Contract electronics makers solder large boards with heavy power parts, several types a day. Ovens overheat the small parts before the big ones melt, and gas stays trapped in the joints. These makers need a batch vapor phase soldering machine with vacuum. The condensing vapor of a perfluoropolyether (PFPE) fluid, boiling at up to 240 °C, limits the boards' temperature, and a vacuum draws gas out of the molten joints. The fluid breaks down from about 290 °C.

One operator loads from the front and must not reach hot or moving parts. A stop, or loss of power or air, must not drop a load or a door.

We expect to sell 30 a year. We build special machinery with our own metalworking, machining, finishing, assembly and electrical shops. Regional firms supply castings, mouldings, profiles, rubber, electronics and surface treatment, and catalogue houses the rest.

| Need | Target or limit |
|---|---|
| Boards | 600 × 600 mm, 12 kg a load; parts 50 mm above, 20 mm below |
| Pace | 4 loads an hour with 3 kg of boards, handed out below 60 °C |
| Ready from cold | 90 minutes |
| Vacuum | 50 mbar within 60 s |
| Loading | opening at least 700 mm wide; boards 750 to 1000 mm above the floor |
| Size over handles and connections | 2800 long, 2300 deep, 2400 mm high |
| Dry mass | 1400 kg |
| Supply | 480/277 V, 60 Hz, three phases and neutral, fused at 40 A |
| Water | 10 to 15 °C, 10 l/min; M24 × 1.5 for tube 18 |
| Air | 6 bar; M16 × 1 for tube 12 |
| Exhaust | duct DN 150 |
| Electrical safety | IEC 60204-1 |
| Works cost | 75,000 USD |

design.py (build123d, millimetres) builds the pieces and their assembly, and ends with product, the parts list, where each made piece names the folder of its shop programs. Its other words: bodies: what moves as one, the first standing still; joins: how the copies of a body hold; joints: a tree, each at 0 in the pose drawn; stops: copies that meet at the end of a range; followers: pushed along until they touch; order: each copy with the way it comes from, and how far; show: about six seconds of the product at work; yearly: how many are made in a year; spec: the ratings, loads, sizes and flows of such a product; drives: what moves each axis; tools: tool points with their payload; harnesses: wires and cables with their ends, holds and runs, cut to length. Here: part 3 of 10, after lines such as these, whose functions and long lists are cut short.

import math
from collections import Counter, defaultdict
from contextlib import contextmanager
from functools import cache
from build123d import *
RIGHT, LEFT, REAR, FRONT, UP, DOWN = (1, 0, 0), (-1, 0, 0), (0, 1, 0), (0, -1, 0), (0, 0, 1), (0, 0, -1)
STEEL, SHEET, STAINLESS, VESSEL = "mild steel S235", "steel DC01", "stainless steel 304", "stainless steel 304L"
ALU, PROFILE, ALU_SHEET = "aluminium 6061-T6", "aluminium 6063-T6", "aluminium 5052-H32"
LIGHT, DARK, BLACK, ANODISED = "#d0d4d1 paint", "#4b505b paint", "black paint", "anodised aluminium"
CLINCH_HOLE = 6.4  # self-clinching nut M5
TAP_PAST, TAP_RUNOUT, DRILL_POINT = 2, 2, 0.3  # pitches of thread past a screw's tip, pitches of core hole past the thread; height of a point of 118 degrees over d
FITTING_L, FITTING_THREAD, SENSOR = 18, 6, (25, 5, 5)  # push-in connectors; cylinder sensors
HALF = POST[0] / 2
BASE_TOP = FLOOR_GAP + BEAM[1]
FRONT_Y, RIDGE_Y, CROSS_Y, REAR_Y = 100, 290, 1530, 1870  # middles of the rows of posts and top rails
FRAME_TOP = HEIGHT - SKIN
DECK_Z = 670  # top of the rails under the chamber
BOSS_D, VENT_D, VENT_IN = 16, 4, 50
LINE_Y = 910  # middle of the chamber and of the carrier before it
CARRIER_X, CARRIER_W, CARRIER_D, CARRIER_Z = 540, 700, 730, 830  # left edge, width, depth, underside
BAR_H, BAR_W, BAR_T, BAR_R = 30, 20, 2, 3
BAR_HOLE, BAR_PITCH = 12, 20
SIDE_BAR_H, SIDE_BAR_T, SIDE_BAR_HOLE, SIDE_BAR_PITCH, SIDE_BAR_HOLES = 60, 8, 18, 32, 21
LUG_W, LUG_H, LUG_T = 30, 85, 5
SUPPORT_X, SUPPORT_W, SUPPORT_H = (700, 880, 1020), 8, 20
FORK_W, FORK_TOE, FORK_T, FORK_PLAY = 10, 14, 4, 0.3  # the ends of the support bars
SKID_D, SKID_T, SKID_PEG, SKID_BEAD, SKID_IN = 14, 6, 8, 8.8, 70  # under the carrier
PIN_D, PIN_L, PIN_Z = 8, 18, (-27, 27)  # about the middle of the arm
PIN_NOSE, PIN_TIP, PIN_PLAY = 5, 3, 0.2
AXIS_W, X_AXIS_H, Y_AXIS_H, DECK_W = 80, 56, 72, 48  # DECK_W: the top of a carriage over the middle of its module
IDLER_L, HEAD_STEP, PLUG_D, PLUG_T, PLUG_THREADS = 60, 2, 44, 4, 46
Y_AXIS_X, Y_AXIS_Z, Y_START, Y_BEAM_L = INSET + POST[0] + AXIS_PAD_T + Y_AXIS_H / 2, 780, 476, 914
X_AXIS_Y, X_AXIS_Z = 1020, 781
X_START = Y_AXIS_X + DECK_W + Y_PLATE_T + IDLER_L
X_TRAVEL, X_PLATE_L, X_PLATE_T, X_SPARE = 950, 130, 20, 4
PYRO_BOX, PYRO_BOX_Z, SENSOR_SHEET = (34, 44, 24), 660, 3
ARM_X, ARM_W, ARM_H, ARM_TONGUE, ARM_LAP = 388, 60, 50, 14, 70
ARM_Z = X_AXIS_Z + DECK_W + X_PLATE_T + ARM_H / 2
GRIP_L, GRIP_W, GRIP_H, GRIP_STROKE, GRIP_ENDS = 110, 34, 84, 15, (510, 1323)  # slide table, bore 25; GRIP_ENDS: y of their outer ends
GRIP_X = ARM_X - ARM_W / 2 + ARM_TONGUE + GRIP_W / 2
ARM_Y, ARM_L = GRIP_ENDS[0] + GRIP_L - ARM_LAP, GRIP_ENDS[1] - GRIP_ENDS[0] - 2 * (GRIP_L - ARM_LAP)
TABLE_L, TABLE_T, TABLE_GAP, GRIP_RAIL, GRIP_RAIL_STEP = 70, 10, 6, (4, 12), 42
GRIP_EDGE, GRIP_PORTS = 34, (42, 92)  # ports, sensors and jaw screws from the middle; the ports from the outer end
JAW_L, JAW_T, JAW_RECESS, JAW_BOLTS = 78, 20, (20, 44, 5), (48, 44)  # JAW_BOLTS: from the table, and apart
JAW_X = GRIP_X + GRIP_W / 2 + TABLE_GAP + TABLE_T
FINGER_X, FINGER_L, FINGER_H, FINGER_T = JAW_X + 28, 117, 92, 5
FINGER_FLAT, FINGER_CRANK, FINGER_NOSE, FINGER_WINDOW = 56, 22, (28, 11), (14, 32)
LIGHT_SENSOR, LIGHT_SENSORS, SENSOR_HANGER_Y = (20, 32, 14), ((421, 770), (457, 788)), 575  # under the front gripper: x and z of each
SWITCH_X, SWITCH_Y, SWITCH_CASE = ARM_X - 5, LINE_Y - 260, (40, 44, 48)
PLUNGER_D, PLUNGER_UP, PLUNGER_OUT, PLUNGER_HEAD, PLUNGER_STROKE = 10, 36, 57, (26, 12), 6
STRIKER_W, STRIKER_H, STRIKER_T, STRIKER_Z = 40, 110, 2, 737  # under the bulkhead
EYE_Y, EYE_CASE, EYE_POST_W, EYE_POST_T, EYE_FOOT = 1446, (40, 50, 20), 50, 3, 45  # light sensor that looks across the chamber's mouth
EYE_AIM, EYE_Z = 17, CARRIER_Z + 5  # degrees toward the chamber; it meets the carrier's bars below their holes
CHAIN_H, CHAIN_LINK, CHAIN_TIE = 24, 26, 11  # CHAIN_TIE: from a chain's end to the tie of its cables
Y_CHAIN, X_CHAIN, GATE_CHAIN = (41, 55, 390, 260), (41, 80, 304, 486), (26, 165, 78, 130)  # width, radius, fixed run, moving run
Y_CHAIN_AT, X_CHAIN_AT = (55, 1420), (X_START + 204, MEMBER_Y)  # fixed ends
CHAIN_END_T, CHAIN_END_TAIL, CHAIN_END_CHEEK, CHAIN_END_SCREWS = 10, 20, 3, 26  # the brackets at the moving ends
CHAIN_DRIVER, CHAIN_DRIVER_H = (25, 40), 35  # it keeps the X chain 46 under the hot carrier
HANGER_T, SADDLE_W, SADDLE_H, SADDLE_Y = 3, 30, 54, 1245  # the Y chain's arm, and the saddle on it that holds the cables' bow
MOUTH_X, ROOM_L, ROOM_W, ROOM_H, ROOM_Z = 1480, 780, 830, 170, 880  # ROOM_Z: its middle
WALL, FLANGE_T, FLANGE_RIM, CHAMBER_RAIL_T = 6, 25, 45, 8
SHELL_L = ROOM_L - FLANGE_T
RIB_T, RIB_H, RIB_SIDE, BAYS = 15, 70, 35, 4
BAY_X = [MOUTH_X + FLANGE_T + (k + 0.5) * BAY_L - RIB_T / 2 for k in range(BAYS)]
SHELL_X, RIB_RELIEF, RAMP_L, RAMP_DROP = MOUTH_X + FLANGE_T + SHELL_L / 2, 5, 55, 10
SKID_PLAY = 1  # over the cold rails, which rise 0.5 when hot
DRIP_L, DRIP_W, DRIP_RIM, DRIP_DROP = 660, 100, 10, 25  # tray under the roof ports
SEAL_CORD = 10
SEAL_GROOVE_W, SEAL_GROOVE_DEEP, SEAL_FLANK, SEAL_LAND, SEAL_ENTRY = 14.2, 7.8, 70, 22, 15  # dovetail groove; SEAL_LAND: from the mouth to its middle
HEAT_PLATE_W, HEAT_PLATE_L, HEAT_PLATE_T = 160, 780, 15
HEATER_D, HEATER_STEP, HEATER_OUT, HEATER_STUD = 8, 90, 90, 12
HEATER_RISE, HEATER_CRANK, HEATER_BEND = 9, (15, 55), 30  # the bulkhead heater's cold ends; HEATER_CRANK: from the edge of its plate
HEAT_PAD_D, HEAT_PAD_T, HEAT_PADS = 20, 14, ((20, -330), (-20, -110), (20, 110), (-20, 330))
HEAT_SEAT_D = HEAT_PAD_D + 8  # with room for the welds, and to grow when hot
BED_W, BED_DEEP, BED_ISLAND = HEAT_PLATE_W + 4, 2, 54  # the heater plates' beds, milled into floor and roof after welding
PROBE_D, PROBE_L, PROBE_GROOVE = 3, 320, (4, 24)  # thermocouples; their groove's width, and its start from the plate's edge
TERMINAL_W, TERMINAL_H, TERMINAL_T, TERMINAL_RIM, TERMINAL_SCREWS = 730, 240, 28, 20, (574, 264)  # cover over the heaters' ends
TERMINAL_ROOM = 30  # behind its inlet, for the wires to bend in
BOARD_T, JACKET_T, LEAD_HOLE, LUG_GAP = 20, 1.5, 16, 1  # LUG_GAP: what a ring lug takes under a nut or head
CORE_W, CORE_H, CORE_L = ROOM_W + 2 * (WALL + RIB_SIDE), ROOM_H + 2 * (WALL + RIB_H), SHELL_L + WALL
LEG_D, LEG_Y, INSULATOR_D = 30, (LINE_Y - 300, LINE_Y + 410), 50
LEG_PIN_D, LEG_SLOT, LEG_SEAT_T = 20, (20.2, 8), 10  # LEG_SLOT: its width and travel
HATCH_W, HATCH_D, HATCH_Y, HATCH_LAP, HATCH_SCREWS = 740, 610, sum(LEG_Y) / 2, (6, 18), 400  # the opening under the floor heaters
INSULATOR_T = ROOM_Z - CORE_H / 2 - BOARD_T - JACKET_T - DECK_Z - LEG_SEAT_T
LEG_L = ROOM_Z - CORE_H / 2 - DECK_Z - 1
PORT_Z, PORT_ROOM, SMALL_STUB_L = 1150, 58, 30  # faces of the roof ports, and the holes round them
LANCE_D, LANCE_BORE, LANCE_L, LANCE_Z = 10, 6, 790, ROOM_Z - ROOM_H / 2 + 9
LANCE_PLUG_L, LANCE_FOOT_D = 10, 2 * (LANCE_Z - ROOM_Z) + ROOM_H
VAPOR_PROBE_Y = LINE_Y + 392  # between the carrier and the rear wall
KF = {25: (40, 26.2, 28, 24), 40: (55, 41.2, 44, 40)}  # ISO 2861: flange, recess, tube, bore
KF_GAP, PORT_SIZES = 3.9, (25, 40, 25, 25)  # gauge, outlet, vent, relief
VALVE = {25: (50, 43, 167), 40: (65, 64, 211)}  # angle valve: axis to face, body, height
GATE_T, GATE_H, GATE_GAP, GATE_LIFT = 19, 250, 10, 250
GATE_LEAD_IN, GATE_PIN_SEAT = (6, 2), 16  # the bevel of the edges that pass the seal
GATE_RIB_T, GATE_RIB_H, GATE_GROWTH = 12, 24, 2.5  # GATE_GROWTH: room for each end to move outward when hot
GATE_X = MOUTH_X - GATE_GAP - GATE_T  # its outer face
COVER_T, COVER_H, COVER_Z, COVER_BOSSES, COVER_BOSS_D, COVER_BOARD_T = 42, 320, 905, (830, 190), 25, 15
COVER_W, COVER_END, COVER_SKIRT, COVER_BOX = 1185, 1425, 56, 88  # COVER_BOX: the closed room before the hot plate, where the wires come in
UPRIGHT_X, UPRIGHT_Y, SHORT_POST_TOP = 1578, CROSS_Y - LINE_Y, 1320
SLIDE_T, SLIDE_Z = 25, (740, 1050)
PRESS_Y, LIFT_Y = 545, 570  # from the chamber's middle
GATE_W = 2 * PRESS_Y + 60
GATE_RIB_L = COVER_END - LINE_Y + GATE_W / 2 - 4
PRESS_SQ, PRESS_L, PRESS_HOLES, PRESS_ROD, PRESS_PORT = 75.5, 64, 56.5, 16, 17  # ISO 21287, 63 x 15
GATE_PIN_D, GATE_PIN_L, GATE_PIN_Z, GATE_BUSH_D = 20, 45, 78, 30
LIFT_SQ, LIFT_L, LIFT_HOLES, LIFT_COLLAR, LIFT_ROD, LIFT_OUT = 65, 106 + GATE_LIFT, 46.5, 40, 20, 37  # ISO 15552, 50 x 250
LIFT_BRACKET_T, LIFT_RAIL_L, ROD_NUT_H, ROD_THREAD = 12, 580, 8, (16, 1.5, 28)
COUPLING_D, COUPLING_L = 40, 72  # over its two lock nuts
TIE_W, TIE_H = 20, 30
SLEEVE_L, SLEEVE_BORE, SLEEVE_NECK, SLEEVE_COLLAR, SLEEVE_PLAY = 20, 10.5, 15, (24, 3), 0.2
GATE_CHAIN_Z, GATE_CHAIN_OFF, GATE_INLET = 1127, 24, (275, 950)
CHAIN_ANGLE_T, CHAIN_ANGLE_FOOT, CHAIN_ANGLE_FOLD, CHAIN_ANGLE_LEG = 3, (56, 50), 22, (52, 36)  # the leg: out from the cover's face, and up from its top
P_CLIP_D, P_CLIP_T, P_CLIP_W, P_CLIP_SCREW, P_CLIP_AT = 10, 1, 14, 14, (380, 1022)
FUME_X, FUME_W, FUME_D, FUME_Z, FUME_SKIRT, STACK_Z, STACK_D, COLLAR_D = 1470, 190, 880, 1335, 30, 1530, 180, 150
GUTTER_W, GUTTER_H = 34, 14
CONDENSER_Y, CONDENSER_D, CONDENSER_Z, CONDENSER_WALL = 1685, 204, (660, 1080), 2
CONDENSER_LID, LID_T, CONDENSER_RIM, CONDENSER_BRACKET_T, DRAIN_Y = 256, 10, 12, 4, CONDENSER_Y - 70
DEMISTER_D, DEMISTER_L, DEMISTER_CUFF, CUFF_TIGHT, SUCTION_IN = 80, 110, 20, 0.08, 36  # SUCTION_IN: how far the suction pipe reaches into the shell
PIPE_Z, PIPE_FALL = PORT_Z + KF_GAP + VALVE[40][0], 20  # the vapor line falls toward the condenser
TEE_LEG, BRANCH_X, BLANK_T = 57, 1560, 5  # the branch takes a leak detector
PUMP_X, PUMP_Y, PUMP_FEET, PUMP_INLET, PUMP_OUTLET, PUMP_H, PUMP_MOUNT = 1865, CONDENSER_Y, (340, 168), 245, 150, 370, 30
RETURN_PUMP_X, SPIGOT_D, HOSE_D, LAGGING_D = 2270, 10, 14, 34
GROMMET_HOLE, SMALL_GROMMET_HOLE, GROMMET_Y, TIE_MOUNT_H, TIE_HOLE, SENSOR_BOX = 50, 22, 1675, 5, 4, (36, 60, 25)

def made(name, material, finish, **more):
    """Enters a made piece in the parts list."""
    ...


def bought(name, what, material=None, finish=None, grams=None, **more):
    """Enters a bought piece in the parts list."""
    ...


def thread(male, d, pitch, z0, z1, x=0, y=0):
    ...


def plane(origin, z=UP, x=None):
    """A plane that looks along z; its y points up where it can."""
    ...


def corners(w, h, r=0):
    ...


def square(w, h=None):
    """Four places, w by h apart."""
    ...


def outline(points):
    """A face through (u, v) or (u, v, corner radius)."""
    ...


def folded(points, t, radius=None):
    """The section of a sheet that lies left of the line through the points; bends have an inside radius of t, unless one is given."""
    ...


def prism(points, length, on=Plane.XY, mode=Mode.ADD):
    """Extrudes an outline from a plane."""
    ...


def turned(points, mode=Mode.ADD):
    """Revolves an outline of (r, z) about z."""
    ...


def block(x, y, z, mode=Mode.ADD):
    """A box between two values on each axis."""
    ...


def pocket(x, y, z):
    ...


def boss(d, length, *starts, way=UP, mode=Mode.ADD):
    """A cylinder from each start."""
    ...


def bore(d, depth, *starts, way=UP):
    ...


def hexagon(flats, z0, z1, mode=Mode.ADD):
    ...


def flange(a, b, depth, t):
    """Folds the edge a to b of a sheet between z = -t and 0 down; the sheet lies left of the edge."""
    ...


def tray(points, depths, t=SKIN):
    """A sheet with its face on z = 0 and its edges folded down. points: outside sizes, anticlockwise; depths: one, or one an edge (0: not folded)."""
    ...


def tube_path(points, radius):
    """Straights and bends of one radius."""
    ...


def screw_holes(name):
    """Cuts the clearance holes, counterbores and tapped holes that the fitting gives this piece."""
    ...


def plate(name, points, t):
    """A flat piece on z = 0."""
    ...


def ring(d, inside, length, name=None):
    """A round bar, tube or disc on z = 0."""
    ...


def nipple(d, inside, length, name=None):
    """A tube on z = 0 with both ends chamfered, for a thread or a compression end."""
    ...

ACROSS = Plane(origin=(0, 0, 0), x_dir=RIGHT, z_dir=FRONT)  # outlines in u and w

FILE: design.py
@bought("Chain end", "end bracket for energy chains to 41 wide, with cross pin, tie comb and two brass inserts M5", "PA6-GF30", "black plastic", 35)
def make_chain_end():
    """The last link lies under z = 0, from x = 0 on. The narrow bulkhead chain slides on the pin as the bulkhead is pressed."""
    half = X_CHAIN[0] / 2 + 0.1
    with BuildPart() as bracket:
        block((-CHAIN_END_TAIL, CHAIN_LINK), (-half, half), (0.1, CHAIN_END_T))
        for y in (half, -half - CHAIN_END_CHEEK):
            prism([(0, CHAIN_END_T), (0, -CHAIN_H), (CHAIN_LINK, -CHAIN_H, CHAIN_H / 2), (CHAIN_LINK, CHAIN_END_T)], CHAIN_END_CHEEK, ACROSS.offset(y))
        bore(TIE_HOLE, CHAIN_END_T, *[(-CHAIN_TIE, k * TIE_HOLE, 0) for k in (-3, -1, 1, 3)])
        screw_holes("Chain end")
    return bracket.part


@made("Chain driver", ALU, ANODISED)
def make_chain_driver():
    return plate("Chain driver", corners(*CHAIN_DRIVER), CHAIN_DRIVER_H)


Y_PLATE_FACE = X_START - IDLER_L
Y_CHAIN_TOP = Y_AXIS_Z + HALF + 2 * Y_CHAIN[1] + CHAIN_H
X_CHAIN_TOP, CHAIN_ARM_Z = X_AXIS_Z + DECK_W - CHAIN_DRIVER_H - CHAIN_END_T, Y_CHAIN_TOP + CHAIN_END_T + HANGER_T
X_CHAIN_Z = X_CHAIN_TOP - 2 * X_CHAIN[1] - CHAIN_H
X_CHAIN_END = (X_CHAIN_AT[0] + X_CHAIN[2] - X_CHAIN[3], X_CHAIN_AT[1], X_CHAIN_TOP)
Y_CHAIN_END = (Y_CHAIN_AT[0], Y_CHAIN_AT[1] - Y_CHAIN[2] + Y_CHAIN[3], Y_CHAIN_TOP)
GATE_CHAIN_END = (GATE_X - COVER_T - GATE_CHAIN_OFF, FRONT_Y + HALF + 2 * GATE_CHAIN[1] + CHAIN_H, GATE_CHAIN_Z + GATE_CHAIN[2] - GATE_CHAIN[3])


@made("Chain arm", STAINLESS, "stainless")
def make_chain_arm():
    reach = Y_CHAIN_AT[0] - Y_PLATE_FACE - HANGER_T
    end = Y_CHAIN_END[1] - X_AXIS_Y - 50
    with BuildPart() as arm:
        prism([(-6, 0), (-6, 36), (-30, 36), (reach + 20, 130), (reach + 20, end), (reach - 20, end), (reach - 20, 115), (-40, 0)], HANGER_T, Plane.XY.offset(-HANGER_T))
        flange((-6, 0), (-6, 36), CHAIN_ARM_Z - Y_AXIS_Z, HANGER_T)
        screw_holes("Chain arm")
    return arm.part


@made("Cable saddle", STAINLESS, "stainless")
def make_cable_saddle():
    with BuildPart() as saddle:
        prism(folded([(17, 0), (17, SADDLE_H), (-17, SADDLE_H)], HANGER_T), SADDLE_W, ACROSS.offset(-SADDLE_W / 2))
        screw_holes("Cable saddle")
    return saddle.part


# ---------------- Arm, grippers and carrier


def arm_rebates(over=0):
    """The floors of the two rebates that the grippers lie in; over: how far they reach past the bar."""
    side = ARM_H / 2 + over
    return [Plane.YZ.offset(ARM_TONGUE - ARM_W / 2) * outline([(-side, z0), (side, z0), (side, z1), (-side, z1)]) for z0, z1 in ((-over, ARM_LAP), (ARM_L - ARM_LAP, ARM_L + over))]


@made("Arm", ALU, ANODISED)
def make_arm():
    """A solid bar: it takes the 115 N m of the loaded carrier to the carriage."""
    with BuildPart() as arm:
        prism(corners(ARM_W, ARM_H), ARM_L)
        extrude(arm_rebates(), amount=ARM_W, dir=RIGHT, mode=Mode.SUBTRACT)
        screw_holes("Arm")
    return arm.part


GRIP_CYLINDER = "air slide cylinder 25 x 15 on two preloaded ball rails size 12, roll moment 150 N m, magnetic piston, with piloted check valves in both ports, 295 N at 6 bar"


@bought("Gripper cylinder", GRIP_CYLINDER, "aluminium", ANODISED, 720)
def make_gripper_cylinder():
    """Its outer end lies on z = 0, and the table runs on its side at +x."""
    side, (rail_h, rail_w) = GRIP_W / 2, GRIP_RAIL
    with BuildPart() as cylinder:
        prism(corners(GRIP_W, GRIP_H, 2), GRIP_L, Plane.XY.offset(-GRIP_L))
        for y in (-GRIP_RAIL_STEP / 2, GRIP_RAIL_STEP / 2):  # the rows of balls
            block((side, side + TABLE_GAP - 1), (y - 13.5, y + 13.5), (-TABLE_L, 0))
            pocket((side + TABLE_GAP - rail_h - 0.02, side + TABLE_GAP), (y - rail_w / 2 - 0.02, y + rail_w / 2 + 0.02), (-TABLE_L, 0))
        pocket((0, side), (-5.05, 5.05), (10 - TABLE_L, 20 - TABLE_L + GRIP_STROKE))  # the piston's driver runs here
        pocket((-side, SENSOR[2] - side), (GRIP_EDGE - SENSOR[1] / 2, GRIP_EDGE + SENSOR[1] / 2), (-GRIP_L, 0))  # sensor slot
        screw_holes("Gripper cylinder")
    return cylinder.part


@bought("Gripper slide", GRIP_CYLINDER, "steel", "steel", 480)
def make_gripper_slide():
    back, (rail_h, rail_w) = GRIP_W / 2 + TABLE_GAP, GRIP_RAIL
    with BuildPart() as slide:
        block((back, back + TABLE_T), (-GRIP_H / 2, GRIP_H / 2), (-TABLE_L, 0))
        for y in (-GRIP_RAIL_STEP / 2, GRIP_RAIL_STEP / 2):
            block((back - rail_h, back), (y - rail_w / 2, y + rail_w / 2), (-TABLE_L, 0))
        block((1, back), (-5, 5), (10 - TABLE_L, 20 - TABLE_L))
        for way in (FRONT, REAR):
            for d, start, high in ((5, 0, 12), (9, 0, 3), (8, 9, 3)):  # stroke screws, their lock nuts and heads
                boss(d, high, (back + TABLE_T / 2, way[1] * (GRIP_H / 2 + start), -TABLE_L / 2), way=way)
        screw_holes("Gripper slide")
    return slide.part


def jaw_recess():
    return Pos((FINGER_X - JAW_X - JAW_L) / 2, 0, JAW_T - JAW_RECESS[2]) * outline(corners(*JAW_RECESS[:2], 7))


@made("Jaw", ALU, ANODISED)
def make_jaw():
    with BuildPart() as jaw:
        prism(corners(JAW_L, GRIP_H, 1), JAW_T)
        extrude(jaw_recess(), amount=JAW_T, dir=UP, mode=Mode.SUBTRACT)
        screw_holes("Jaw")
    return jaw.part


@made("Jaw plate", STAINLESS, "stainless")
def make_jaw_plate():
    """It is bolted on at z = 0, and its finger is cranked in toward the carrier."""
    (run, fall), top, under = FINGER_NOSE, FINGER_H / 2, Plane.XY.offset(-FINGER_CRANK)
    with BuildPart() as finger:
        prism(folded([(0, 0), (FINGER_FLAT, 0), (FINGER_FLAT + FINGER_CRANK, -FINGER_CRANK), (FINGER_L, -FINGER_CRANK)], FINGER_T), FINGER_H, ACROSS.offset(-top))
        for s in (-1, 1):
            prism([(FINGER_L - run, s * top), (FINGER_L, s * top), (FINGER_L, s * (top - fall))], FINGER_T, under, Mode.SUBTRACT)
        prism([(FINGER_L - run / 2 + x, y, r) for x, y, r in corners(*FINGER_WINDOW, 3)], FINGER_T, under, Mode.SUBTRACT)
        screw_holes("Jaw plate")
    return finger.part


@made("Sensor hanger", ALU_SHEET, ANODISED)
def make_sensor_hanger():
    """Its flange lies under the front gripper, at z = 0, and its face on y = 0."""
    half, (w, h, _) = GRIP_W / 2 - 2, LIGHT_SENSOR
    (x0, z0), (x1, z1) = [(x - GRIP_X, z - ARM_Z + GRIP_H / 2) for x, z in LIGHT_SENSORS]
    with BuildPart() as hanger:
        prism(folded([(36, 0), (0, 0), (0, -20)], SENSOR_SHEET), 2 * half, Plane.YZ.offset(-half))
        prism([(-half, -20), (x0 - w / 2, z0, 5), (x0 - w / 2, z0 - h / 2, 2), (x0 + w / 2, z0 - h / 2, 2), (x1 + w / 2, z1 - h / 2, 2), (x1 + w / 2, z1 + h / 2, 2), (half, -20)], SENSOR_SHEET, ACROSS.offset(-SENSOR_SHEET))
        screw_holes("Sensor hanger")
    return hanger.part


@bought("Light sensor", "laser light sensor with background suppression, range to 800 mm, with lead, 24 V", "ABS", "black plastic", 25)
def make_light_sensor():
    """It looks along x. One sees the Y module when the arm is drawn back; the other looks along under the carrier, and whatever hangs down there stops the stroke."""
    wide, high, deep = LIGHT_SENSOR
    with BuildPart() as sensor:
        prism(corners(wide, high, 2), deep)
        bore(6, 1, *[(wide / 2, y, deep / 2) for y in (2, 10)], way=LEFT)
        screw_holes("Light sensor")
    return sensor.part


@made("Jaw pin", STAINLESS, "stainless")
def make_jaw_pin():
    """Its nose finds the lug of a hot carrier, which lies up to 1.3 off."""
    r = (PIN_D - 0.04) / 2
    with BuildPart() as pin:
        turned([(0, 0), (r - 1, 0), (r, 1), (r, PIN_L - PIN_NOSE), (PIN_TIP / 2, PIN_L), (0, PIN_L)])
    return pin.part


CARRIER_SWITCH = "plunger limit switch with buffer head and return spring, stroke 6, 24 V"


@bought("Carrier switch", CARRIER_SWITCH, "aluminium", "aluminium", 190)
def make_carrier_switch():
    """It meets the striker only with the bulkhead raised and the carrier right in, and then lets the grippers open."""
    with BuildPart() as switch:
        prism(corners(*SWITCH_CASE[:2], 2), SWITCH_CASE[2])
        boss(PLUNGER_D + 8, 18, (SWITCH_CASE[0] / 2, 0, PLUNGER_UP), way=RIGHT)
        bore(PLUNGER_D + 0.1, 2 * SWITCH_CASE[0], (-PLUNGER_STROKE, 0, PLUNGER_UP), way=RIGHT)
        prism(corners(SWITCH_CASE[0] - 10, SWITCH_CASE[1] - 10, 2), -1.5, Plane.XY.offset(SWITCH_CASE[2]), Mode.SUBTRACT)  # its sunk cover
        screw_holes("Carrier switch")
    return switch.part


@bought("Switch plunger", CARRIER_SWITCH, "steel", "blackened steel", 70)
def make_switch_plunger():
    (head, high), tip = PLUNGER_HEAD, SWITCH_CASE[0] / 2 + PLUNGER_OUT
    with BuildPart() as plunger:
        turned([(0, 0), (PLUNGER_D / 2, 0), (PLUNGER_D / 2, tip - high), (head / 2, tip - high, 2), (head / 2, tip, 4), (0, tip)])
    return plunger.part


@made("Striker", ALU_SHEET, BLACK)
def make_striker():
    return plate("Striker", corners(STRIKER_W, STRIKER_H, 5), STRIKER_T)


@bought("Mouth sensor", "laser light sensor with background suppression, range 1 m, with lead, 24 V", "ABS", "white plastic", 60)
def make_mouth_sensor():
    """Its beam runs slantwise under the raised bulkhead and its range ends at the flange; whatever it sees keeps the bulkhead up."""
    with BuildPart() as sensor:
        prism(corners(*EYE_CASE[:2], 3), EYE_CASE[2])
        bore(14, 1, (-9, 0, EYE_CASE[2]), (9, 0, EYE_CASE[2]), way=DOWN)  # lenses
        screw_holes("Mouth sensor")
    return sensor.part


@made("Sensor stand", ALU_SHEET, ANODISED)
def make_sensor_stand():
    high = EYE_Z + EYE_CASE[1] / 2 - DECK_Z
    with BuildPart() as stand:
        prism(folded([(0, high), (0, 0), (EYE_FOOT, 0)], EYE_POST_T), EYE_POST_W, Plane.YZ.offset(-EYE_POST_W / 2))
        screw_holes("Sensor stand")
    return stand.part


FRAME_D = CARRIER_D - 2 * LUG_T


@made("Carrier end bar", STAINLESS, "#b8ad94 stainless")
def make_carrier_end_bar():
    """Box tube along x, pierced so that it takes up little heat."""
    length = CARRIER_W - 2 * SIDE_BAR_T
    with BuildPart() as bar:
        with BuildSketch(Plane.YZ):
            RectangleRounded(BAR_W, BAR_H, BAR_R)
            RectangleRounded(BAR_W - 2 * BAR_T, BAR_H - 2 * BAR_T, BAR_R - BAR_T, mode=Mode.SUBTRACT)
        extrude(amount=length / 2, both=True)
        with BuildSketch(Plane.XZ):
            with Locations((-length / 4, 0), (length / 4, 0)):
                with GridLocations(BAR_PITCH, 0, length // (2 * BAR_PITCH) - 1, 1):
                    Circle(BAR_HOLE / 2)
        extrude(amount=BAR_W, both=True, mode=Mode.SUBTRACT)
        screw_holes("Carrier end bar")
    return bar.part


@made("Carrier side bar", STAINLESS, "#b8ad94 stainless")
def make_carrier_side_bar():
    """A flat on edge, with two staggered rows of holes."""
    with BuildPart() as bar:
        with BuildSketch():
            RectangleRounded(FRAME_D, SIDE_BAR_H, BAR_R)
            for row, count in ((-1, SIDE_BAR_HOLES - 1), (1, SIDE_BAR_HOLES)):
                with Locations((0, row * SIDE_BAR_H / 5)):
                    with GridLocations(SIDE_BAR_PITCH, 0, count, 1):
                        Circle(SIDE_BAR_HOLE / 2, mode=Mode.SUBTRACT)
        extrude(amount=SIDE_BAR_T)
    return bar.part


@made("Carrier lug", STAINLESS, "#b8ad94 stainless")
def make_carrier_lug():
    """The holes are set off by their play, so that the carrier hangs level when its weight has taken that up."""
    with BuildPart() as lug:
        prism(corners(LUG_W, LUG_H, 4), LUG_T)
        bore(PIN_D + PIN_PLAY, LUG_T, (-PIN_PLAY / 2, PIN_Z[0], 0))
        with BuildSketch(), Locations((PIN_PLAY / 2, PIN_Z[1])):
            SlotCenterToCenter(1, PIN_D + PIN_PLAY, 90)  # the lug grows when hot
        extrude(amount=LUG_T, mode=Mode.SUBTRACT)
    return lug.part


@made("Support bar", STAINLESS, "#b8ad94 stainless")
def make_support_bar():
    """Its forked ends slide along the end bars to suit the board, and a screw clamps each."""
    end, inner, sole = FRAME_D / 2, FRAME_D / 2 - BAR_W - 1, -BAR_H - FORK_T
    half = [(inner - FORK_W, 6 - SUPPORT_H), (inner - FORK_W, sole), (inner + FORK_TOE, sole), (inner + FORK_TOE, -BAR_H), (inner, -BAR_H), (inner, FORK_PLAY), (end, FORK_PLAY), (end, 6)]
    with BuildPart() as bar:
        prism(half + [(-u, v) for u, v in half[::-1]], SUPPORT_W)
        with Locations((0, 6 - SUPPORT_H / 2)):
            with GridLocations(BAR_PITCH, 0, 32, 1):
                Hole(4)
        screw_holes("Support bar")
    return bar.part

@made("Carrier skid", "PTFE", "white plastic")
def make_carrier_skid():
    """The carrier glides on four of these along the chamber's rails. The bead snaps through the end bar's wall."""
    r, neck, hollow = SKID_D / 2, SKID_T + BAR_T, SKID_PEG / 2 - 1
    with BuildPart() as skid:
        turned([(0, 0), (r - 1, 0), (r, 1), (r, SKID_T), (SKID_PEG / 2, SKID_T), (SKID_PEG / 2, neck), (SKID_BEAD / 2, neck), (SKID_BEAD / 2, neck + 0.5), (SKID_PEG / 2 - 0.5, neck + 3),
                (hollow, neck + 3), (hollow, BAR_T + 3), (0, BAR_T + 3 - 2 * hollow * DRILL_POINT)])
    return skid.part


# ---------------- Process chamber

SHELL_W, SHELL_H = ROOM_W + 2 * WALL, ROOM_H + 2 * WALL
JACKET_W, JACKET_H, JACKET_L = CORE_W + 2 * (BOARD_T + JACKET_T), CORE_H + 2 * (BOARD_T + JACKET_T), CORE_L + BOARD_T + 2 * JACKET_T
JACKET_X, TERMINAL_MIDDLE = MOUTH_X + FLANGE_T + (CORE_L + BOARD_T) / 2, sum(BAY_X) / BAYS + TERMINAL_ROOM / 2


def seal_line(off):
    """The rounded rectangle that lies so far outside the mouth."""
    return corners(ROOM_W + 2 * off, ROOM_H + 2 * off, 10 + off)


SEAL_NECK = SEAL_GROOVE_W - 2 * SEAL_GROOVE_DEEP / math.tan(math.radians(SEAL_FLANK))
DOVETAIL = [(-SEAL_NECK / 2, 0), (SEAL_NECK / 2, 0), (SEAL_GROOVE_W / 2, SEAL_GROOVE_DEEP), (-SEAL_GROOVE_W / 2, SEAL_GROOVE_DEEP)]


def seal_corner(sx, sy):
    """A corner of the seal's groove. It has plain walls, lets the dovetail cutter in, and vents the groove."""
    x, y, r = seal_line(SEAL_LAND)[2]
    half, leg, tool = SEAL_ENTRY / 2, r + SEAL_ENTRY + 4, 4
    bend = [(x - leg, y + half, tool), (x + half, y + half, r + half), (x + half, y - leg, tool), (x - half, y - leg, tool), (x - half, y - half, r - half), (x - leg, y - half, tool)]
    return [(sx * u, sy * v, radius) for u, v, radius in bend]


@made("Chamber flange", VESSEL, "stainless")
def make_chamber_flange():
    x, y, r = seal_line(SEAL_LAND)[2]
    with BuildPart() as mouth:
        prism(corners(ROOM_W + 2 * FLANGE_RIM, ROOM_H + 2 * FLANGE_RIM, 8), FLANGE_T)
        prism(seal_line(0), FLANGE_T, mode=Mode.SUBTRACT)
        for side in (-1, 1):
            prism(DOVETAIL, 2 * (x - r), plane((r - x, side * y, 0), RIGHT), Mode.SUBTRACT)
            prism(DOVETAIL, 2 * (y - r), plane((side * x, r - y, 0), REAR), Mode.SUBTRACT)
        for sx, sy in square(2):
            prism(seal_corner(sx, sy), SEAL_GROOVE_DEEP, mode=Mode.SUBTRACT)
    return mouth.part


@bought("Door seal", "hollow O-ring FFKM, cord 10 with bore 7, 2100 long", "rubber FFKM", "black rubber", 170)
def make_door_seal():
    """About 1000 N squeeze it by 22%, to the metal stop. It fills 45% of its groove cold and 56% hot."""
    with BuildPart() as seal:
        with BuildSketch(Plane.YZ):
            with Locations((ROOM_H / 2 + SEAL_LAND, 0)):
                Circle(SEAL_CORD / 2)
        sweep(path=outline(seal_line(SEAL_LAND)).outer_wire())
    return seal.part


def heater_bed(x):
    """It runs out at both edges of the wall."""
    return [(x - SHELL_X + u, v, r) for u, v, r in corners(BED_W, SHELL_W + 50, 20)]


@made("Chamber floor", VESSEL, "stainless")
def make_chamber_floor():
    with BuildPart() as floor:
        prism(corners(SHELL_L, SHELL_W), WALL + BED_DEEP, Plane.XY.offset(-BED_DEEP))
        for x in BAY_X:
            prism(heater_bed(x), BED_DEEP, Plane.XY.offset(-BED_DEEP), Mode.SUBTRACT)
    return floor.part


@made("Chamber roof", VESSEL, "stainless")
def make_chamber_roof():
    with BuildPart() as top:
        prism(corners(SHELL_L, SHELL_W), WALL + BED_DEEP)
        for x in BAY_X:
            prism(heater_bed(x), BED_DEEP, Plane.XY.offset(WALL), Mode.SUBTRACT)
            boss(BED_ISLAND, BED_DEEP, (x - SHELL_X, 0, WALL))  # round a port
        screw_holes("Chamber roof")
    return top.part


@made("Chamber side", VESSEL, "stainless")
def make_chamber_side():
    return plate("Chamber side", corners(SHELL_L, ROOM_H), WALL)


@made("Chamber back", VESSEL, "stainless")
def make_chamber_back():
    return plate("Chamber back", corners(SHELL_W, SHELL_H), WALL)


@made("Chamber rib", "stainless steel 316", "stainless")
def make_chamber_rib():
    """Half of a hoop: two are laid on the shell from opposite corners, and butt-welded to each other."""
    x0, x1, y0, y1 = SHELL_W / 2, CORE_W / 2, SHELL_H / 2 + BED_DEEP, CORE_H / 2
    with BuildPart() as rib:
        prism([(-x1, y0), (x0, y0), (x0, -y0), (x1, -y0), (x1, y1, 30), (-x1, y1, 30)], RIB_T)
        with BuildSketch(), Locations((x0 - 2 * RIB_RELIEF, y0)):
            SlotOverall(4 * RIB_RELIEF, 2 * RIB_RELIEF)  # clears the shell's corner
        extrude(amount=RIB_T, mode=Mode.SUBTRACT)
    return rib.part


def chamber_leg(stock=0):
    """Shoulder and pin are milled after welding, measured from the tops of the chamber's rails."""
    r = LEG_PIN_D / 2
    with BuildPart() as leg:
        turned([(0, 0), (LEG_D / 2, 0), (LEG_D / 2, BOARD_T + stock), (r + stock, BOARD_T + stock), (r + stock, LEG_L - 1 - stock), (r - 1, LEG_L), (0, LEG_L)])
        screw_holes("Chamber leg")
    return leg.part


@made("Chamber leg", VESSEL, "stainless")
def make_chamber_leg():
    return chamber_leg()


@made("Lifting boss", VESSEL, "stainless")
def make_lifting_boss():
    return ring(LEG_D, 0, BOARD_T, "Lifting boss")  # it takes a lifting eye, and then a screw of the jacket


@made("Chamber rail", VESSEL, "stainless")
def make_chamber_rail():
    """With a ramp at the mouth, and an end stop for the carrier."""
    high, length, end = CARRIER_Z - SKID_T - SKID_PLAY - ROOM_Z + ROOM_H / 2, ROOM_L - 40, CARRIER_X + CARRIER_W + X_TRAVEL - MOUTH_X - 3
    return plate("Chamber rail", [(0, 0), (length, 0), (length, high + 20, 4), (end, high + 20, 4), (end, high), (RAMP_L, high), (0, high - RAMP_DROP)], CHAMBER_RAIL_T)


@made("Drip tray", VESSEL, "stainless")
def make_drip_tray():
    """Under the roof ports: what drips from them boils off again here, and the vent's air is turned aside from the boards."""
    with BuildPart() as pan:
        tray(corners(DRIP_L, DRIP_W), (DRIP_RIM, DRIP_DROP) * 2)
    return pan.part


@made("Lance", VESSEL, "stainless")
def make_lance():
    return nipple(LANCE_D, LANCE_BORE, LANCE_L, "Lance")


@made("Lance plug", VESSEL, "stainless")
def make_lance_plug():
    """Its head stands on the floor, and carries the end of the lance."""
    with BuildPart() as plug:
        boss(LANCE_BORE, LANCE_PLUG_L)
        boss(LANCE_FOOT_D, 6, way=DOWN)
    return plug.part


@bought("Fluid valve", "vacuum-tight stainless solenoid valve, twin-ferrule compression end for tube 10, spring-closed, PTFE seat, 24 V 8 W", "stainless steel 316", "stainless", 480)
def make_fluid_valve():
    with BuildPart() as valve:
        prism(corners(32, 32, 3), 50)
        boss(30, 55, (0, 16, 25), way=REAR)  # coil
        boss(SPIGOT_D, 25, (0, -16, 35), way=FRONT)
        hexagon(19, -14, 0)  # nut of the ferrules
        bore(LANCE_D, 24, (0, 0, -14))
        bore(LANCE_BORE, 38)
        bore(LANCE_BORE, 41, (0, 0, 35), way=FRONT)
    return valve.part


def kf_flange(size, length):
    """(r, z) of a KF flange with its face on z = 0 and its tube below."""
    outer, recess, tube, inside = (d / 2 for d in KF[size])
    return [(inside, -length), (tube, -length), (tube, -3 - (outer - tube) * math.tan(math.radians(15))), (outer, -3), (outer, 0), (recess, 0), (recess, -2.5), (inside, -2.5)]


def kf_stub(size, length):
    with BuildPart() as stub:
        turned(kf_flange(size, length))
    return stub.part


PORT_L = PORT_Z - ROOM_Z - ROOM_H / 2  # set in, and welded from inside
STUB_L = PORT_Z - PIPE_FALL - CONDENSER_Z[1] - LID_T
OUTLET_HOSE_L = CONDENSER_Y - LINE_Y - 2 * (VALVE[40][0] + TEE_LEG) - 3 * KF_GAP - STUB_L - PORT_L  # as fitted
SUCTION_X = PUMP_X + PUMP_INLET
SUCTION_Z = BASE_TOP + PUMP_MOUNT + PUMP_H + 2 * KF_GAP + 100 + VALVE[40][0]
SUCTION_L = SUCTION_X - VALVE[40][0] - KF_GAP - STUB_L - BAY_X[1] - CONDENSER_D / 2 + SUCTION_IN


@made("Port tube", VESSEL, "stainless")
def make_port_tube():
    return ring(*KF[40][2:], PORT_L - STUB_L)


@made("Small port tube", VESSEL, "stainless")
def make_small_port_tube():
    return ring(*KF[25][2:], PORT_L - SMALL_STUB_L)


@bought("Small weld flange", "KF25 weld stub flange, ISO 2861, for tube 28 x 2, 30 long", VESSEL, "stainless", 56)
def make_small_weld_flange():
    return kf_stub(25, SMALL_STUB_L)  # KF25, ISO 2861


@bought("Weld flange", "KF40 weld stub flange, ISO 2861, for tube 44 x 2, 40 long", VESSEL, "stainless", 106)
def make_weld_flange():
    return kf_stub(40, STUB_L)  # KF40, ISO 2861


@made("Suction pipe", VESSEL, "stainless")
def make_suction_pipe():
    return ring(*KF[40][2:], SUCTION_L)


def hairpin(z, out=HEATER_OUT, rise=0):
    """The middle line of a heater, from one terminal to the other. rise: of its cranked ends."""
    half, edge, turn = HEATER_STEP / 2, HEAT_PLATE_L / 2, HEAT_PADS[0][1]
    crank = [(edge + HEATER_CRANK[1], z + rise), (edge + HEATER_CRANK[0], z)] if rise else []
    leg = [(edge + out, z + rise), *crank, (turn, z)]
    there, back = tube_path([(half, *p) for p in leg], HEATER_BEND), tube_path([(-half, *p) for p in leg[::-1]], HEATER_BEND)
    return Wire([*there.edges(), Edge.make_three_point_arc((half, turn, z), (0, turn - half, z), (-half, turn, z)), *back.edges()])


PROBE_LINE = [(0, HEAT_PLATE_L / 2 - y, (HEAT_PLATE_T + PROBE_D) / 2) for y in (PROBE_GROOVE[1], PROBE_L + 4)]  # its tip lies where the jets land


@made("Heater plate", ALU, "aluminium")
def make_heater_plate():
    """It is laid on its milled bed with graphite heat-transfer paste, which fills both grooves too."""
    with BuildPart() as slab:
        prism(corners(HEAT_PLATE_W, HEAT_PLATE_L), HEAT_PLATE_T)
        r, path = HEATER_D / 2, hairpin(0)
        sweep(plane(path @ 0, FRONT) * outline([(-r, -1), (r, -1), (r, HEATER_D, r), (-r, HEATER_D, r)]), path, mode=Mode.SUBTRACT)
        bore(PORT_ROOM, HEAT_PLATE_T)
        bore(HEAT_SEAT_D, HEAT_PLATE_T, *HEAT_PADS)
        r, deep = PROBE_GROOVE[0] / 2, PROBE_LINE[0][2]
        prism([(x, y + (PROBE_LINE[0][1] + PROBE_LINE[1][1]) / 2, r) for x, y in square(2 * r, PROBE_LINE[0][1] - PROBE_LINE[1][1] + 2 * r)], deep, mode=Mode.SUBTRACT)
        screw_holes("Heater plate")
    return slab.part


def tubular_heater(rise=0):
    path = hairpin(HEATER_D / 2, rise=rise)
    with BuildPart() as heater:
        with BuildSketch(plane(path @ 0, FRONT)):
            Circle(HEATER_D / 2)
        sweep(path=path)
        boss(4, HEATER_STUD, path @ 0, path @ 1, way=REAR)
        with BuildSketch(*[plane(shifted(path @ end, REAR, LUG_GAP), REAR) for end in (0, 1)]):
            RegularPolygon(3.5, 6, major_radius=False)
        extrude(amount=3.2)  # nuts
    return heater.part


@bought("Heater", "tubular heating element 8 x 1760, hairpin, cold ends with terminals M4, 277 V 1900 W", "stainless steel 304", "stainless", 400)
def make_heater():
    return tubular_heater()


@bought("Bulkhead heater", "tubular heating element 8 x 1760, hairpin, cranked cold ends with terminals M4, 277 V 1900 W", "stainless steel 304", "stainless", 400)
def make_bulkhead_heater():
    """Its terminal nuts stand 9 clear of the bulkhead."""
    return tubular_heater(HEATER_RISE)


@bought("Thermocouple", "screw-in thermocouple type K, M6 with copper seal, sheath 3 x 320, glass-fibre lead", "stainless steel 304", "stainless", 24, threads=[thread(True, 6, 1, 0, -10)])
def make_thermocouple():
    with BuildPart() as probe:
        boss(6, 10, way=DOWN)
        boss(PROBE_D, PROBE_L, way=DOWN)
        hexagon(10, 0, 6)
        boss(5, 30)
    return probe.part


@bought("Thermal cutout", "ceramic thermal cut-out 280 C, self-resetting, stud M4, 250 V", "ceramic and steel", "white", 7, threads=[thread(True, 4, 0.7, 0, -6)])
def make_thermal_cutout():
    with BuildPart() as cutout:
        turned([(0, -6), (2, -6), (2, 0), (8, 0), (8, 9), (0, 9)])
    return cutout.part


@made("Heater pad", VESSEL, "stainless")
def make_heater_pad():
    return ring(HEAT_PAD_D, 0, HEAT_PAD_T, "Heater pad")


@made("Floor board", "ceramic fibre board", "white")
def make_floor_board():
    with BuildPart() as board:
        prism(corners(CORE_L + BOARD_T - 4, CORE_W + 2 * BOARD_T - 4), BOARD_T)
        with Locations((SHELL_X - JACKET_X - BOARD_T / 2, LINE_Y - HATCH_Y)):
            Box(HATCH_W + BOARD_T, HATCH_D, 2 * BOARD_T, mode=Mode.SUBTRACT)  # round the hatch
            with GridLocations(HATCH_SCREWS, 0, 2, 1):
                Box(BOARD_T, HATCH_D + 2 * HATCH_LAP[1], 2 * BOARD_T, mode=Mode.SUBTRACT)  # and round its screws
        screw_holes("Floor board")
    return board.part


@made("Heater hatch", ALU_SHEET, BLACK)
def make_heater_hatch():
    """It comes down between the chamber's bearers, and the floor's heaters and sensors come out this way."""
    return plate("Heater hatch", corners(HATCH_W + 2 * HATCH_LAP[0], HATCH_D + 2 * HATCH_LAP[1], 5), JACKET_T)


@made("Hatch board", "ceramic fibre board", "white")
def make_hatch_board():
    return plate("Hatch board", corners(HATCH_W - 3, HATCH_D - 3), BOARD_T)


@made("Roof board", "ceramic fibre board", "white")
def make_roof_board():
    return plate("Roof board", corners(CORE_L + BOARD_T - 4, CORE_W + 2 * BOARD_T - 4), BOARD_T)


@made("Side board", "ceramic fibre board", "white")
def make_side_board():
    return plate("Side board", corners(CORE_L + BOARD_T - 4, CORE_H), BOARD_T)


@made("Terminal board", "ceramic fibre board", "white")
def make_terminal_board():
    with BuildPart() as board:
        prism(corners(CORE_L + BOARD_T - 4, CORE_H), BOARD_T)
        with Locations(*[(TERMINAL_MIDDLE - JACKET_X + x, y) for x, y in square(TERMINAL_SCREWS[0], CORE_H)]):
            Box(BOARD_T, CORE_H - TERMINAL_H, 2 * BOARD_T, mode=Mode.SUBTRACT)  # the jackets' nuts pass here
        screw_holes("Terminal board")
    return board.part


@made("Back board", "ceramic fibre board", "white")
def make_back_board():
    return plate("Back board", corners(CORE_W, CORE_H), BOARD_T)


def jacket(name):
    with BuildPart() as shell:
        tray(corners(JACKET_L, JACKET_W), (JACKET_H / 2 - 0.5,) * 3 + (50,), JACKET_T)
        side = 1 if name == "Lower jacket" else -1
        with Locations((TERMINAL_MIDDLE - JACKET_X, side * JACKET_W / 2, -JACKET_H / 2)):
            Box(TERMINAL_W - 2 * JACKET_T, 4 * JACKET_T, TERMINAL_H - 2 * JACKET_T, mode=Mode.SUBTRACT)  # round the heaters' ends
        with Locations((JACKET_L / 2, side * (LINE_Y - VAPOR_PROBE_Y), -JACKET_H / 2)):
            Box(4 * JACKET_T, COVER_BOSS_D + 6, COVER_BOSS_D + 6, mode=Mode.SUBTRACT)  # round the vapor thermocouple
        if name == "Lower jacket":
            pocket((0, JACKET_L), (-LANCE_D, LANCE_D), (-JACKET_H, ROOM_Z - JACKET_H / 2 - LANCE_Z + LANCE_D))  # round the lance
            prism(corners(HATCH_W, HATCH_D, 2), JACKET_T, plane((SHELL_X - JACKET_X, LINE_Y - HATCH_Y, -JACKET_T)), Mode.SUBTRACT)
        screw_holes(name)
    return shell.part


@made("Lower jacket", ALU_SHEET, BLACK)
def make_lower_jacket():
    return jacket("Lower jacket")


@made("Upper jacket", ALU_SHEET, BLACK)
def make_upper_jacket():
    return jacket("Upper jacket")


@made("Terminal cover", ALU_SHEET, BLACK)
def make_terminal_cover():
    half = [(TERMINAL_H / 2 + TERMINAL_RIM, JACKET_T), (TERMINAL_H / 2, JACKET_T), (TERMINAL_H / 2, TERMINAL_T)]
    with BuildPart() as cover:
        prism(folded(half + [(-y, z) for y, z in half[::-1]], JACKET_T), TERMINAL_W, Plane.YZ.offset(-TERMINAL_W / 2))
        screw_holes("Terminal cover")
    return cover.part


def cover_end(name):
    half, high = TERMINAL_H / 2 - JACKET_T, TERMINAL_T - JACKET_T
    return plate(name, [(-half, 0), (half, 0), (half, high, JACKET_T), (-half, high, JACKET_T)], JACKET_T)


@made("Terminal cover end", ALU_SHEET, BLACK)
def make_terminal_cover_end():
    return cover_end("Terminal cover end")


@made("Terminal cover inlet", ALU_SHEET, BLACK)
def make_terminal_cover_inlet():
    return cover_end("Terminal cover inlet")


@bought("Clinch nut", "CLINCH M5")
def make_clinch_nut():
    with BuildPart() as nut:
        turned([(2.5, -0.9), (CLINCH_HOLE / 2, -0.9), (CLINCH_HOLE / 2, 0), (4.35, 0), (4.35, 2), (2.5, 2)])
    return nut.part


@made("Insulator", "PEEK", "#b9a58a plastic")
def make_insulator():
    return ring(INSULATOR_D, LEG_PIN_D + 1, INSULATOR_T)


# ---------------- Bulkhead


def gate_bevel(side):
    """What is cut from the upper or lower edge of the sealing face."""
    return [(side * (GATE_H / 2 - GATE_LEAD_IN[0]), 0), (side * GATE_H / 2, 0), (side * GATE_H / 2, GATE_LEAD_IN[1])]


@made("Bulkhead", VESSEL, "stainless")
def make_bulkhead():
    with BuildPart() as gate:
        prism(corners(GATE_W, GATE_H), GATE_T)
        for side in (-1, 1):
            prism(gate_bevel(side), GATE_W, Plane.YZ.offset(-GATE_W / 2), Mode.SUBTRACT)
        screw_holes("Bulkhead")
    return gate.part


@made("Bulkhead rib", VESSEL, "stainless")
def make_bulkhead_rib():
    """Drawn on at its ends, the plate alone would bow off the middle of its seal. With the board and the cover's ends, the ribs shut in the heater's terminals."""
    return plate("Bulkhead rib", corners(GATE_RIB_L, GATE_RIB_H), GATE_RIB_T)


@made("Cover boss", VESSEL, "stainless")
def make_cover_boss():
    """The board lies between its shoulder and the cover. A fifth, on the chamber's back, takes the vapor thermocouple."""
    top = COVER_T - JACKET_T
    with BuildPart() as pillar:
        turned([(0, 0), (COVER_BOSS_D / 2, 0), (COVER_BOSS_D / 2, top - COVER_BOARD_T), (BOSS_D / 2, top - COVER_BOARD_T), (BOSS_D / 2, top - 1), (BOSS_D / 2 - 1, top), (0, top)])
        screw_holes("Cover boss")
    return pillar.part


@made("Bulkhead cover", ALU_SHEET, BLACK)
def make_bulkhead_cover():
    with BuildPart() as cover:
        tray(corners(COVER_W, COVER_H), (COVER_SKIRT,) * 3 + (COVER_T - 2,), JACKET_T)
        screw_holes("Bulkhead cover")
    return cover.part


@made("Cover back", ALU_SHEET, BLACK)
def make_cover_back():
    return plate("Cover back", corners(COVER_BOX, COVER_H - 2 * JACKET_T), JACKET_T)


@made("Bulkhead board", "ceramic fibre board", "white")
def make_bulkhead_board():
    return plate("Bulkhead board", corners(GATE_RIB_L, COVER_H - 8), COVER_BOARD_T)


@made("Chain angle", STAINLESS, "stainless")
def make_chain_angle():
    """Its foot lies on the cover's top, at z = 0; its leg reaches out behind the chain's end."""
    (wide, deep), (out, up), t = CHAIN_ANGLE_FOOT, CHAIN_ANGLE_LEG, CHAIN_ANGLE_T
    with BuildPart() as angle:
        prism(folded([(-2 * t, 0), (t, 0), (t, 3 * t)], t), CHAIN_ANGLE_FOLD, Plane.YZ)
        prism([(0, -2 * t), (wide, -2 * t, 6), (wide, -deep, 14), (0, -deep, 14)], t)
        prism([(CHAIN_ANGLE_FOLD, 3 * t), (CHAIN_ANGLE_FOLD, up, 12), (-out, up, 4), (-out, 3 * t, 4)], t, ACROSS.offset(-t))
        screw_holes("Chain angle")
    return angle.part


@bought("Cable clip", "stainless P-clip 10 x 14, for a screw M5", "stainless steel 304", "stainless", 7)
def make_cable_clip():
    r = P_CLIP_D / 2 + P_CLIP_T
    with BuildPart() as clip:  # the bundle runs along x
        boss(2 * r, P_CLIP_W, (-P_CLIP_W / 2, 0, r), way=RIGHT)
        prism([(-P_CLIP_W / 2, 0), (P_CLIP_W / 2, 0), (P_CLIP_W / 2, P_CLIP_SCREW + 7, 5), (-P_CLIP_W / 2, P_CLIP_SCREW + 7, 5)], 2 * P_CLIP_T)
        bore(P_CLIP_D, P_CLIP_W, (-P_CLIP_W / 2, 0, r), way=RIGHT)
        screw_holes("Cable clip")
    return clip.part


def bulkhead_slide(name, side):
    """About the press cylinder's axis."""
    with BuildPart() as slide:
        inner, outer, (low, high) = -side * 40, side * (UPRIGHT_Y + 24 - PRESS_Y), [z - ROOM_Z for z in SLIDE_Z]
        prism([(inner, low, 4), (outer, low, 4), (outer, high, 4), (inner, high, 4)], SLIDE_T)
        bore(GATE_BUSH_D, SLIDE_T, *[(side * GATE_GROWTH / 2, y, 0) for y in (-GATE_PIN_Z, GATE_PIN_Z)])
        screw_holes(name)
    return slide.part


def rod_thread(side):
    """Where the lift rod's coupling is screwed into a slide."""
    x, y = side * (LIFT_Y - PRESS_Y), SLIDE_Z[0] - ROOM_Z
    return [{"male": False, "d": ROD_THREAD[0], "pitch": ROD_THREAD[1], "from": [x, y, SLIDE_T / 2], "to": [x, y + ROD_THREAD[2], SLIDE_T / 2]}]


@made("Front slide", ALU, "black anodised aluminium", threads=rod_thread(-1))
def make_front_slide():
    return bulkhead_slide("Front slide", -1)


@made("Rear slide", ALU, "black anodised aluminium", threads=rod_thread(1))
def make_rear_slide():
    return bulkhead_slide("Rear slide", 1)


@made("Slide bush", "phosphor bronze", "bronze")
def make_slide_bush():
    """Its bore is a slot: the cold bulkhead's pin lies at the inner end."""
    r = (GATE_BUSH_D + 0.06) / 2
    with BuildPart() as bush:
        turned([(0, 0), (r, 0), (r, SLIDE_T - 1.5), (r - 0.5, SLIDE_T), (0, SLIDE_T)])
        with BuildSketch():
            SlotCenterToCenter(GATE_GROWTH, GATE_PIN_D)
        extrude(amount=SLIDE_T, mode=Mode.SUBTRACT)
    return bush.part


@made("Bulkhead pin", STAINLESS, "stainless")
def make_bulkhead_pin():
    r, seat = (GATE_PIN_D - 0.4) / 2, (GATE_PIN_SEAT - 0.04) / 2  # the pair spreads by 0.3 when hot
    with BuildPart() as pin:
        turned([(0, -GATE_T), (seat - 1, -GATE_T), (seat, 1 - GATE_T), (seat, 0), (r, 0), (r, GATE_PIN_L - 2), (r - 1, GATE_PIN_L), (0, GATE_PIN_L)])
    return pin.part


@made("Rod sleeve", STAINLESS, "stainless")
def make_rod_sleeve():
    """The screw is drawn tight on its neck, on which the bulkhead floats."""
    (collar, high), end = SLEEVE_COLLAR, -GATE_T - SLEEVE_PLAY
    with BuildPart() as sleeve:
        turned([(SLEEVE_BORE / 2, end), (SLEEVE_NECK / 2, end), (SLEEVE_NECK / 2, 0), (collar / 2, 0), (collar / 2, high), (PRESS_ROD / 2, high), (PRESS_ROD / 2, SLEEVE_L), (SLEEVE_BORE / 2, SLEEVE_L)])
    return sleeve.part


PRESS_CYLINDER = "compact air cylinder 63 x 15, heat-resistant seals, with piloted check valves in both ports, 1680 N at 6 bar"
LIFT_CYLINDER = "air cylinder ISO 15552, 50 x 250, with piloted check valves in both ports, 1178 N at 6 bar"


@bought("Press cylinder", PRESS_CYLINDER, "aluminium", ANODISED, 690)
def make_press_cylinder():
    with BuildPart() as cylinder:
        prism(corners(PRESS_SQ, PRESS_SQ, 6), PRESS_L, Plane.XY.offset(-PRESS_L))
        block((-7, 7), (-PRESS_SQ / 2 - 16, -PRESS_SQ / 2), (3 - PRESS_L, -3))  # the check valve: it keeps the bulkhead on its seal without air
        bore(PRESS_ROD + 0.1, 45, way=DOWN)
        pocket((-SENSOR[1] / 2, SENSOR[1] / 2), (PRESS_SQ / 2 - SENSOR[2], PRESS_SQ / 2), (-PRESS_L, 0))  # sensor slot
        screw_holes("Press cylinder")
    return cylinder.part


@bought("Press rod", PRESS_CYLINDER, "stainless steel", "chrome", 85)
def make_press_rod():
    return ring(PRESS_ROD, 0, 53, "Press rod")


@bought("Lift cylinder", LIFT_CYLINDER, "aluminium", ANODISED, 1620)
def make_lift_cylinder():
    with BuildPart() as cylinder:
        prism(corners(LIFT_SQ - 4, LIFT_SQ - 4, 10), LIFT_L, Plane.XY.offset(-LIFT_L))
        for z in (-33, -LIFT_L):
            prism(corners(LIFT_SQ, LIFT_SQ, 5), 33, Plane.XY.offset(z))
        pocket((LIFT_SQ / 2 - 2 - SENSOR[2], LIFT_SQ / 2), (-SENSOR[1] / 2, SENSOR[1] / 2), (33 - LIFT_L, -33))  # sensor slot
        boss(LIFT_COLLAR, 27)
        bore(LIFT_ROD + 0.1, 327, (0, 0, -300))
        screw_holes("Lift cylinder")
    return cylinder.part


@bought("Lift rod", LIFT_CYLINDER, "chromed steel C45", "chrome", 990, threads=[thread(True, 16, 1.5, LIFT_OUT, LIFT_OUT + 32)])
def make_lift_rod():
    with BuildPart() as rod:
        boss(LIFT_ROD, 300 + LIFT_OUT, (0, 0, -300))
        boss(16, 32, (0, 0, LIFT_OUT))
    return rod.part


@bought("Rod coupling", "self-aligning rod coupling M16 x 1.5 with two lock nuts, floats 2 mm and 4 degrees each way, 10 kN", "zinc steel", "zinc steel", 480,
        threads=[thread(False, *ROD_THREAD[:2], 0, 34), thread(True, *ROD_THREAD[:2], COUPLING_L, COUPLING_L + 24)])
def make_rod_coupling():
    with BuildPart() as coupling:
        hexagon(24, 0, COUPLING_L)
        boss(COUPLING_D, COUPLING_L - 4 * ROD_NUT_H, (0, 0, 2 * ROD_NUT_H))
        boss(ROD_THREAD[0], COUPLING_L + 24)
        bore(ROD_THREAD[0], 34)
    return coupling.part


@made("Tie bar", ALU, ANODISED)
def make_tie_bar():
    return plate("Tie bar", corners(TIE_W, 2 * (UPRIGHT_Y + 24)), TIE_H)


# ---------------- Fume hood

FUME_T = 2
FUME_H = FRAME_TOP - 3 - FUME_T - FUME_Z
FUME_LINE = [(FUME_D / 2, 0), (FUME_D / 2, FUME_SKIRT), (STACK_D / 2, STACK_Z - FUME_Z), (STACK_D / 2, FUME_H)]


def fume_wall(name):
    """Its lower edge is folded in to a gutter, so that nothing drips on the bulkhead or the boards."""
    half, length = [(FUME_D / 2, GUTTER_H), *FUME_LINE[1:]], FUME_D - 2 * FUME_T
    with BuildPart() as wall:
        prism(half + [(-y, z) for y, z in half[::-1]], FUME_T)
        prism(folded([(GUTTER_H, GUTTER_W), (0, GUTTER_W), (0, 0), (FUME_SKIRT, 0)], FUME_T), length, Plane.YZ.offset(-length / 2))
        screw_holes(name)
    return wall.part


@made("Fume hood side", ALU_SHEET, BLACK)
def make_fume_hood_side():
    return fume_wall("Fume hood side")


@made("Fume hood back", ALU_SHEET, BLACK)
def make_fume_hood_back():
    return fume_wall("Fume hood back")
